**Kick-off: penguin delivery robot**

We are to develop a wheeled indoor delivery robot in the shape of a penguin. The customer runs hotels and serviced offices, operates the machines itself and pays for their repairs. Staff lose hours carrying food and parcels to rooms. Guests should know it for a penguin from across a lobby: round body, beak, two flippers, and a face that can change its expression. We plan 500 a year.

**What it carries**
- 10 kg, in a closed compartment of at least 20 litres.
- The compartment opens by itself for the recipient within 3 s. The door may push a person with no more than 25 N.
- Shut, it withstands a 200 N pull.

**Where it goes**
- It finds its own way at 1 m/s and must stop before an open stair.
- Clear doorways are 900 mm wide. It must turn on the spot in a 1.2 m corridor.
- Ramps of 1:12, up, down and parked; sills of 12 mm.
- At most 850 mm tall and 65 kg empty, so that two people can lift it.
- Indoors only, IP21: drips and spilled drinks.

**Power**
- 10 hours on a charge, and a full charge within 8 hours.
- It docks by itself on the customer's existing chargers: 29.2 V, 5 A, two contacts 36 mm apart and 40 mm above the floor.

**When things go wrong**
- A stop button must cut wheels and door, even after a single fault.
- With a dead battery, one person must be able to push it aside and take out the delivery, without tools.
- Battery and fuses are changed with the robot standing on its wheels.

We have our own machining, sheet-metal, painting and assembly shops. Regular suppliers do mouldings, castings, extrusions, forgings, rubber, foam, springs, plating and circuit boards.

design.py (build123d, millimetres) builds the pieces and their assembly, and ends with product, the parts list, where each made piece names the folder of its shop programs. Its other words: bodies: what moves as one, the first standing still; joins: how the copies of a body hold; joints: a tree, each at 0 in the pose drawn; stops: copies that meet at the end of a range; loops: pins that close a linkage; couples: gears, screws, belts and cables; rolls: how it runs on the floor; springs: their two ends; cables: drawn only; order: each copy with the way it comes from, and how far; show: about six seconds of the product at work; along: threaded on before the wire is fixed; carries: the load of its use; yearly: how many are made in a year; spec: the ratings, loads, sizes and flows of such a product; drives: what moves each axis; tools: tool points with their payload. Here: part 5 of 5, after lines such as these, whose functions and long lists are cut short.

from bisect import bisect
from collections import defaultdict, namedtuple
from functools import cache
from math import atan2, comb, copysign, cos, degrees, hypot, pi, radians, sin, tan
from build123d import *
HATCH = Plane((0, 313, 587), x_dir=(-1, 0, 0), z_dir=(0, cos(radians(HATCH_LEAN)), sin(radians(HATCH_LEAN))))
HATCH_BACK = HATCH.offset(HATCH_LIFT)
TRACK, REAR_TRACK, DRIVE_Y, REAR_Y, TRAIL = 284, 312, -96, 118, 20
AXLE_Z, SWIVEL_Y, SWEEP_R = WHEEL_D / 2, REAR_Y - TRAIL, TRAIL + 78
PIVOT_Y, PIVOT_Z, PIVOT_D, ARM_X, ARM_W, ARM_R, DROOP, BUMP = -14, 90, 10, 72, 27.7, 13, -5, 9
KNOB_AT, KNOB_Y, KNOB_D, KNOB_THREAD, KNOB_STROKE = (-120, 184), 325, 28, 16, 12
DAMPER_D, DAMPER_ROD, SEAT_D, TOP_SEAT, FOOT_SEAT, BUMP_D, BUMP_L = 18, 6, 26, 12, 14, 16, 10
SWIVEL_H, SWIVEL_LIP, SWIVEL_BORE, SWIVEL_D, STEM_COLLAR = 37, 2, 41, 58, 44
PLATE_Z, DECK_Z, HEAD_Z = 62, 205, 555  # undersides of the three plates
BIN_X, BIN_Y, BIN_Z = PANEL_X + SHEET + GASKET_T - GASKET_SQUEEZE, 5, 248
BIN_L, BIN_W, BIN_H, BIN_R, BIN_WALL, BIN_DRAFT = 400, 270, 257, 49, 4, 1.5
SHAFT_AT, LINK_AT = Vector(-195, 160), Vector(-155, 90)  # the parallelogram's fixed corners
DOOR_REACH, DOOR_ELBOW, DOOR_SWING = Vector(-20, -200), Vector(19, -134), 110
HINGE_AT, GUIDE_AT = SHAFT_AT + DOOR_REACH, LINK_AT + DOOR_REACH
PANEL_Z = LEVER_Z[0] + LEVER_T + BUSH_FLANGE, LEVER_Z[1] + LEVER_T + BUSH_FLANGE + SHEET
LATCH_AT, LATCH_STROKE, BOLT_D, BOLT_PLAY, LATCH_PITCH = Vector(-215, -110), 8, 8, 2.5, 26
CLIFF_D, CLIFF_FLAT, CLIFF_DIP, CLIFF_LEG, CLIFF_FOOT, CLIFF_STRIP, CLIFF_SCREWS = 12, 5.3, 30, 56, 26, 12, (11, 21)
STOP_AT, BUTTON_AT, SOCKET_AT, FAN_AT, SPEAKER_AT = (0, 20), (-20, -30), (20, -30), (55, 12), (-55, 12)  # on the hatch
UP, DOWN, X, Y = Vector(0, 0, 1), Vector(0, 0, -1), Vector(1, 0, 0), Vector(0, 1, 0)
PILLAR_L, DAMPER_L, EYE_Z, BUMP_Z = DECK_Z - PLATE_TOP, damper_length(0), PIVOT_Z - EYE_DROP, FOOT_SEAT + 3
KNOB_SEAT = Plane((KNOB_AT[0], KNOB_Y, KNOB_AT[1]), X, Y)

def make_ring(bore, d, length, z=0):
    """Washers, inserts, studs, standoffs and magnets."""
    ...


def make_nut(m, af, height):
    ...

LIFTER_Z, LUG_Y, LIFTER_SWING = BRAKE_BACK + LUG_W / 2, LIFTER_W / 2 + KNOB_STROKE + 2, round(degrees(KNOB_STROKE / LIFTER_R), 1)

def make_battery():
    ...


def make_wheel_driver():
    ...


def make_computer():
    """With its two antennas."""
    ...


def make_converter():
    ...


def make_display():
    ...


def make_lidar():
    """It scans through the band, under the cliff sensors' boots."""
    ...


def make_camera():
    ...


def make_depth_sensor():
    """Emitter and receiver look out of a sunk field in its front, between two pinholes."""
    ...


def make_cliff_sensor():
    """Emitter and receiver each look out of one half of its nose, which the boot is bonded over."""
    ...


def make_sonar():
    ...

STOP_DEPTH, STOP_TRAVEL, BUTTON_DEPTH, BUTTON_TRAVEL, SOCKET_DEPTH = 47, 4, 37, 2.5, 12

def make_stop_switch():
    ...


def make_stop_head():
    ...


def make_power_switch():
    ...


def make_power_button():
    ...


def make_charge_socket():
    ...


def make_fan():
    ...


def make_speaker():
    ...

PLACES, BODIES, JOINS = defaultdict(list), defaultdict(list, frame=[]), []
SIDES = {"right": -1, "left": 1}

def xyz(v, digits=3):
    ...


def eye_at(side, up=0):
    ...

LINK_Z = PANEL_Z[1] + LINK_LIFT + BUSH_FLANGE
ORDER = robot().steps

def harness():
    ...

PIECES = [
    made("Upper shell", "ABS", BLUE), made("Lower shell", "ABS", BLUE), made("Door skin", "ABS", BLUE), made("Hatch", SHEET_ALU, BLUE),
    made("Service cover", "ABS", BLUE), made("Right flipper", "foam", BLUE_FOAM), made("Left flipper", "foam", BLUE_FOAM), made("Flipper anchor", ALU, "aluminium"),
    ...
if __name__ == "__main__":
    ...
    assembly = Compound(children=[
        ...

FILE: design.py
        *[at * make_battery() for at in PLACES["Battery"]],  # Battery
        *[at * make_wheel_driver() for at in PLACES["Wheel driver"]],  # Wheel driver
        *[at * make_computer() for at in PLACES["Computer"]],  # Computer
        *[at * make_converter() for at in PLACES["Converter"]],  # Converter
        *[at * make_display() for at in PLACES["Display"]],  # Display
        *[at * make_lidar() for at in PLACES["Lidar"]],  # Lidar
        *[at * make_camera() for at in PLACES["Camera"]],  # Camera
        *[at * make_depth_sensor() for at in PLACES["Depth sensor"]],  # Depth sensor
        *[at * make_cliff_sensor() for at in PLACES["Cliff sensor"]],  # Cliff sensor
        *[at * make_nut(CLIFF_D, 17, 4) for at in PLACES["Cliff sensor nut"]],  # Cliff sensor nut
        *[at * make_sonar() for at in PLACES["Sonar"]],  # Sonar
        *[at * make_stop_switch() for at in PLACES["Stop switch"]],  # Stop switch
        *[at * make_stop_head() for at in PLACES["Stop head"]],  # Stop head
        *[at * make_ring(22, 29, 6) for at in PLACES["Stop switch nut"]],  # Stop switch nut
        *[at * make_power_switch() for at in PLACES["Power switch"]],  # Power switch
        *[at * make_power_button() for at in PLACES["Power button"]],  # Power button
        *[at * make_nut(19, 22, 3) for at in PLACES["Power switch nut"]],  # Power switch nut
        *[at * make_charge_socket() for at in PLACES["Charge socket"]],  # Charge socket
        *[at * make_nut(16, 18, 2) for at in PLACES["Charge socket nut"]],  # Charge socket nut
        *[at * make_fan() for at in PLACES["Fan"]],  # Fan
        *[at * make_speaker() for at in PLACES["Speaker"]],  # Speaker
    ])


def hinge(name, on, moves, at, z, axis, **more):
    return {"name": name, "type": "hinge", "on": on, "moves": moves, "at": xyz(Vector(at) + UP * z), "axis": xyz(axis), **more}


def slide(name, moves, at, axis, stroke, **more):
    return {"name": name, "type": "slide", "on": "frame", "moves": moves, "at": xyz(at), "axis": xyz(axis, 5), "range": [0, stroke], **more}


HANDS = [(k + 1, hand, side) for k, (hand, side) in enumerate(SIDES.items())]
product = {
    "name": "Penguin delivery robot",
    "yearly": 500,
    "pieces": {name: entry for piece in PIECES for name, entry in piece.items()},
    "bodies": dict(BODIES),
    # Bushes, seals, sleeves, spring pins and clinch parts have their oversize as sold and are drawn as fitted
    # Every screw in a metal thread is set with medium threadlocker, which is not listed
    "joins": JOINS,
    "joints": [
        # The suspension is drawn at the empty robot's sag, with 61 N on each spring; below 0 a wheel follows a dip.
        *(joint for _, hand, side in HANDS for joint in (
            hinge(f"{hand} suspension", "frame", f"{hand} arm", (side * ARM_X, PIVOT_Y), PIVOT_Z, -X, range=[DROOP, BUMP]),
            hinge(f"{hand} damper", "frame", f"{hand} damper", eye_at(side), DAMPER_L, X),
            {"name": f"{hand} damper rod", "type": "slide", "on": f"{hand} damper", "moves": f"{hand} damper rod", "at": xyz(eye_at(side)), "axis": xyz(UP)},
            hinge(f"{hand} wheel", f"{hand} arm", f"{hand} wheel", (side * TRACK / 2, DRIVE_Y), AXLE_Z, X),
            hinge(f"{hand} brake lever", f"{hand} arm", f"{hand} wheel brake lever", (side * TRACK / 2, DRIVE_Y), AXLE_Z, -X, range=[0, LIFTER_SWING]),
            hinge(f"{hand} swivel", "frame", f"{hand} castor", (side * REAR_TRACK / 2, SWIVEL_Y), DECK_Z - SWIVEL_H / 2, UP),
            hinge(f"{hand} castor wheel", f"{hand} castor", f"{hand} castor wheel", (side * REAR_TRACK / 2, REAR_Y), AXLE_Z, X))),
        # The solenoid's own return spring holds the bolt out
        slide("latch", "latch bolt", LATCH_AT + UP * DECK_Z, DOWN, LATCH_STROKE, holds_by=["Latch-1", "Latch bolt-1"]),
        hinge("door", "frame", "door arms", SHAFT_AT, DECK_Z, DOWN, range=[0, DOOR_SWING], after={"latch": LATCH_STROKE}),
        hinge("door hinge", "door arms", "door", HINGE_AT, PANEL_Z[0], UP),
        hinge("guide link", "frame", "guide link", LINK_AT, LINK_Z, DOWN),
        slide("stop button", "stop head", HATCH_BACK.from_local_coords(STOP_AT), -HATCH.z_dir, STOP_TRAVEL, holds_by=["Stop switch-1", "Stop head-1"]),
        slide("power button", "power button", HATCH_BACK.from_local_coords(BUTTON_AT), -HATCH.z_dir, BUTTON_TRAVEL, holds_by=["Power switch-1", "Power button-1"]),
        slide("brake release", "brake knob", KNOB_SEAT.origin, Y, KNOB_STROKE, holds_by=["Knob barrel-1", "Brake knob-1"]),
    ],
    "couples": [{"follows": f"{hand} brake lever", "drive": "brake release", "ratio": LIFTER_SWING / KNOB_STROKE, "cable": True} for hand in SIDES],
    "loops": [{"between": ["guide link", "door"], "at": xyz(GUIDE_AT + UP * LINK_Z), "axis": xyz(UP)},
              *({"between": [f"{hand} damper rod", f"{hand} arm"], "at": xyz(eye_at(side)), "axis": xyz(X)} for _, hand, side in HANDS)],
    "stops": [
        *({"joint": f"{hand} suspension", "at": end, "between": [f"{stop}-{k}", f"Damper-{k}"]}
          for k, hand, _ in HANDS for end, stop in ((DROOP, "Damper rod"), (BUMP, "Bump stop"))),
        {"joint": "door", "at": 0, "between": ["Door arm-1", "Stop post-2"]},
        {"joint": "door", "at": DOOR_SWING, "between": ["Door arm-1", "Door buffer-1"]},
    ],
    "springs": [{"copy": f"Spring-{k}", "from": [f"{hand} damper rod", xyz(eye_at(side, FOOT_SEAT))], "to": [f"{hand} damper", xyz(eye_at(side, DAMPER_L - TOP_SEAT))]}
                for k, hand, side in HANDS],
    "rolls": {"along": xyz(-Y), "wheels": [[body, name] for body in BODIES for name in BODIES[body] if name.startswith(("Tyre", "Castor tyre"))]},
    # Forward, the driver brakes with the rated torque at most, as the brakes do: 1.6 m/s2, where tipping takes 4. The peak is for sills, crossed at 0.3 m/s or more.
    # Down a 1:12 ramp 0.83 m/s2 is left, so the controller drives down at 0.7 m/s at most, which stops in 365 with the reaction.
    # Backward, the castors lead by their trail: tipping takes 3.1 m/s2, and the tyres skid at 1.25 (friction 0.5), or at 0.44 down a 1:12 ramp.
    # So the controller backs at 0.3 m/s at most, which stops in 105 on that ramp, and takes no slope over 5 degrees; locked wheels hold to 7.3.
    "drives": [
        *({"joint": f"{hand} wheel", "by": [f"Stator-{k}", f"Magnet ring-{k}"], "rated": 4, "peak": 10, "speed": 780, "brake": True} for k, hand, _ in HANDS),
        {"joint": "door", "by": ["Door motor-1", "Door motor shaft-1"], "rated": 3, "peak": 3, "speed": 60},
        {"joint": "latch", "by": ["Latch-1", "Latch bolt-1"], "rated": 4, "peak": 10, "speed": 80},
    ],
    "tools": [{"on": "Bin-1", "at": [BIN_X + BIN_L / 2, BIN_Y, BIN_Z + BIN_WALL], "payload_kg": 10}],
    "carries": [{"on": ["Bin-1"], "newtons": 100}],
    # Battery, 25.6 V 30 Ah -> 2.5 mm2 leads -> power board: 25 A fuse and shunt. Dock contacts and charge socket feed it, 29.2 V 5 A, each through a 7.5 A fuse and a diode.
    # Drive rail, 25.6 V 15 A peak, behind two stop relays in series -> wheel driver -> both hub motors with their Hall sensors and encoders (6 mm leads in the axles).
    # The first relay charges the driver through a resistor before the second closes; the controller reads the voltage behind each, and so finds a welded contact.
    # Switched rail, 25.6 V 1.5 A, behind the same relays and a 3 A fuse -> control board: DRV8871 -> door motor and its encoder; MOSFET -> latch.
    # House rail, 25.6 V 4.5 A, behind a 5 A fuse and the power button -> control board -> converter and stop button.
    # The two leads between the boards, supply and signals, are wired pin for pin.
    # Stop button: one contact feeds the driver's torque-off input and, through both brakes' release switches, the first relay's coil; the other the second relay's coil and both brakes.
    # A third relay, on the control board, lies in the brakes' feed with its coil on the first contact, so that either contact drops them.
    # Brakes, 25.6 V 0.9 A each to lift, then pulsed down to hold, by a MOSFET on the control board, through the power board (4 mm leads); without current they are on.
    # The yellow knob in the service cover lifts both by hand, and their switches then drop the drive rail; the robot rolls with about 15 N.
    # 12 V 6 A from the converter -> computer and fan; the computer feeds display and speaker, and camera and depth sensor through the socket behind the hatch.
    # 5 V 1 A from the control board's regulator -> controller, lidar, six cliff sensors, two sonars, two door switches; the bolt's switch on an input; CAN to the wheel driver.
    # All five leads of the hatch end in one plug. The knob behind the service cover draws the latch by a pull cable when there is no power.
    "cables": harness(),
    # Leads are laid and plugged on the open frame; the sonars' and the battery's through the service window, the hatch's and the cameras' through the hatch's. No step lists them
    "order": ORDER,
    "show": [
        {"move": {"roll": 500}, "seconds": 1.5},
        {"move": {"latch": LATCH_STROKE}, "seconds": 0.3},
        {"move": {"door": DOOR_SWING}, "seconds": 1.8},
        {"move": {"door": 0}, "seconds": 1.8},
        {"move": {"latch": 0}, "seconds": 0.3},
        {"move": {"roll": 900}, "seconds": 1.3},
    ],
    "spec": {"grams": 55000, "volts": 25.6, "watts": 75, "run_hours": 10,
             "ip": 21,  # for indoors: it sheds drips and spills, and is open underneath at its wheels
             "loads": [{"on": "Striker-1", "newtons": 200, "way": xyz(-X)}]},
}
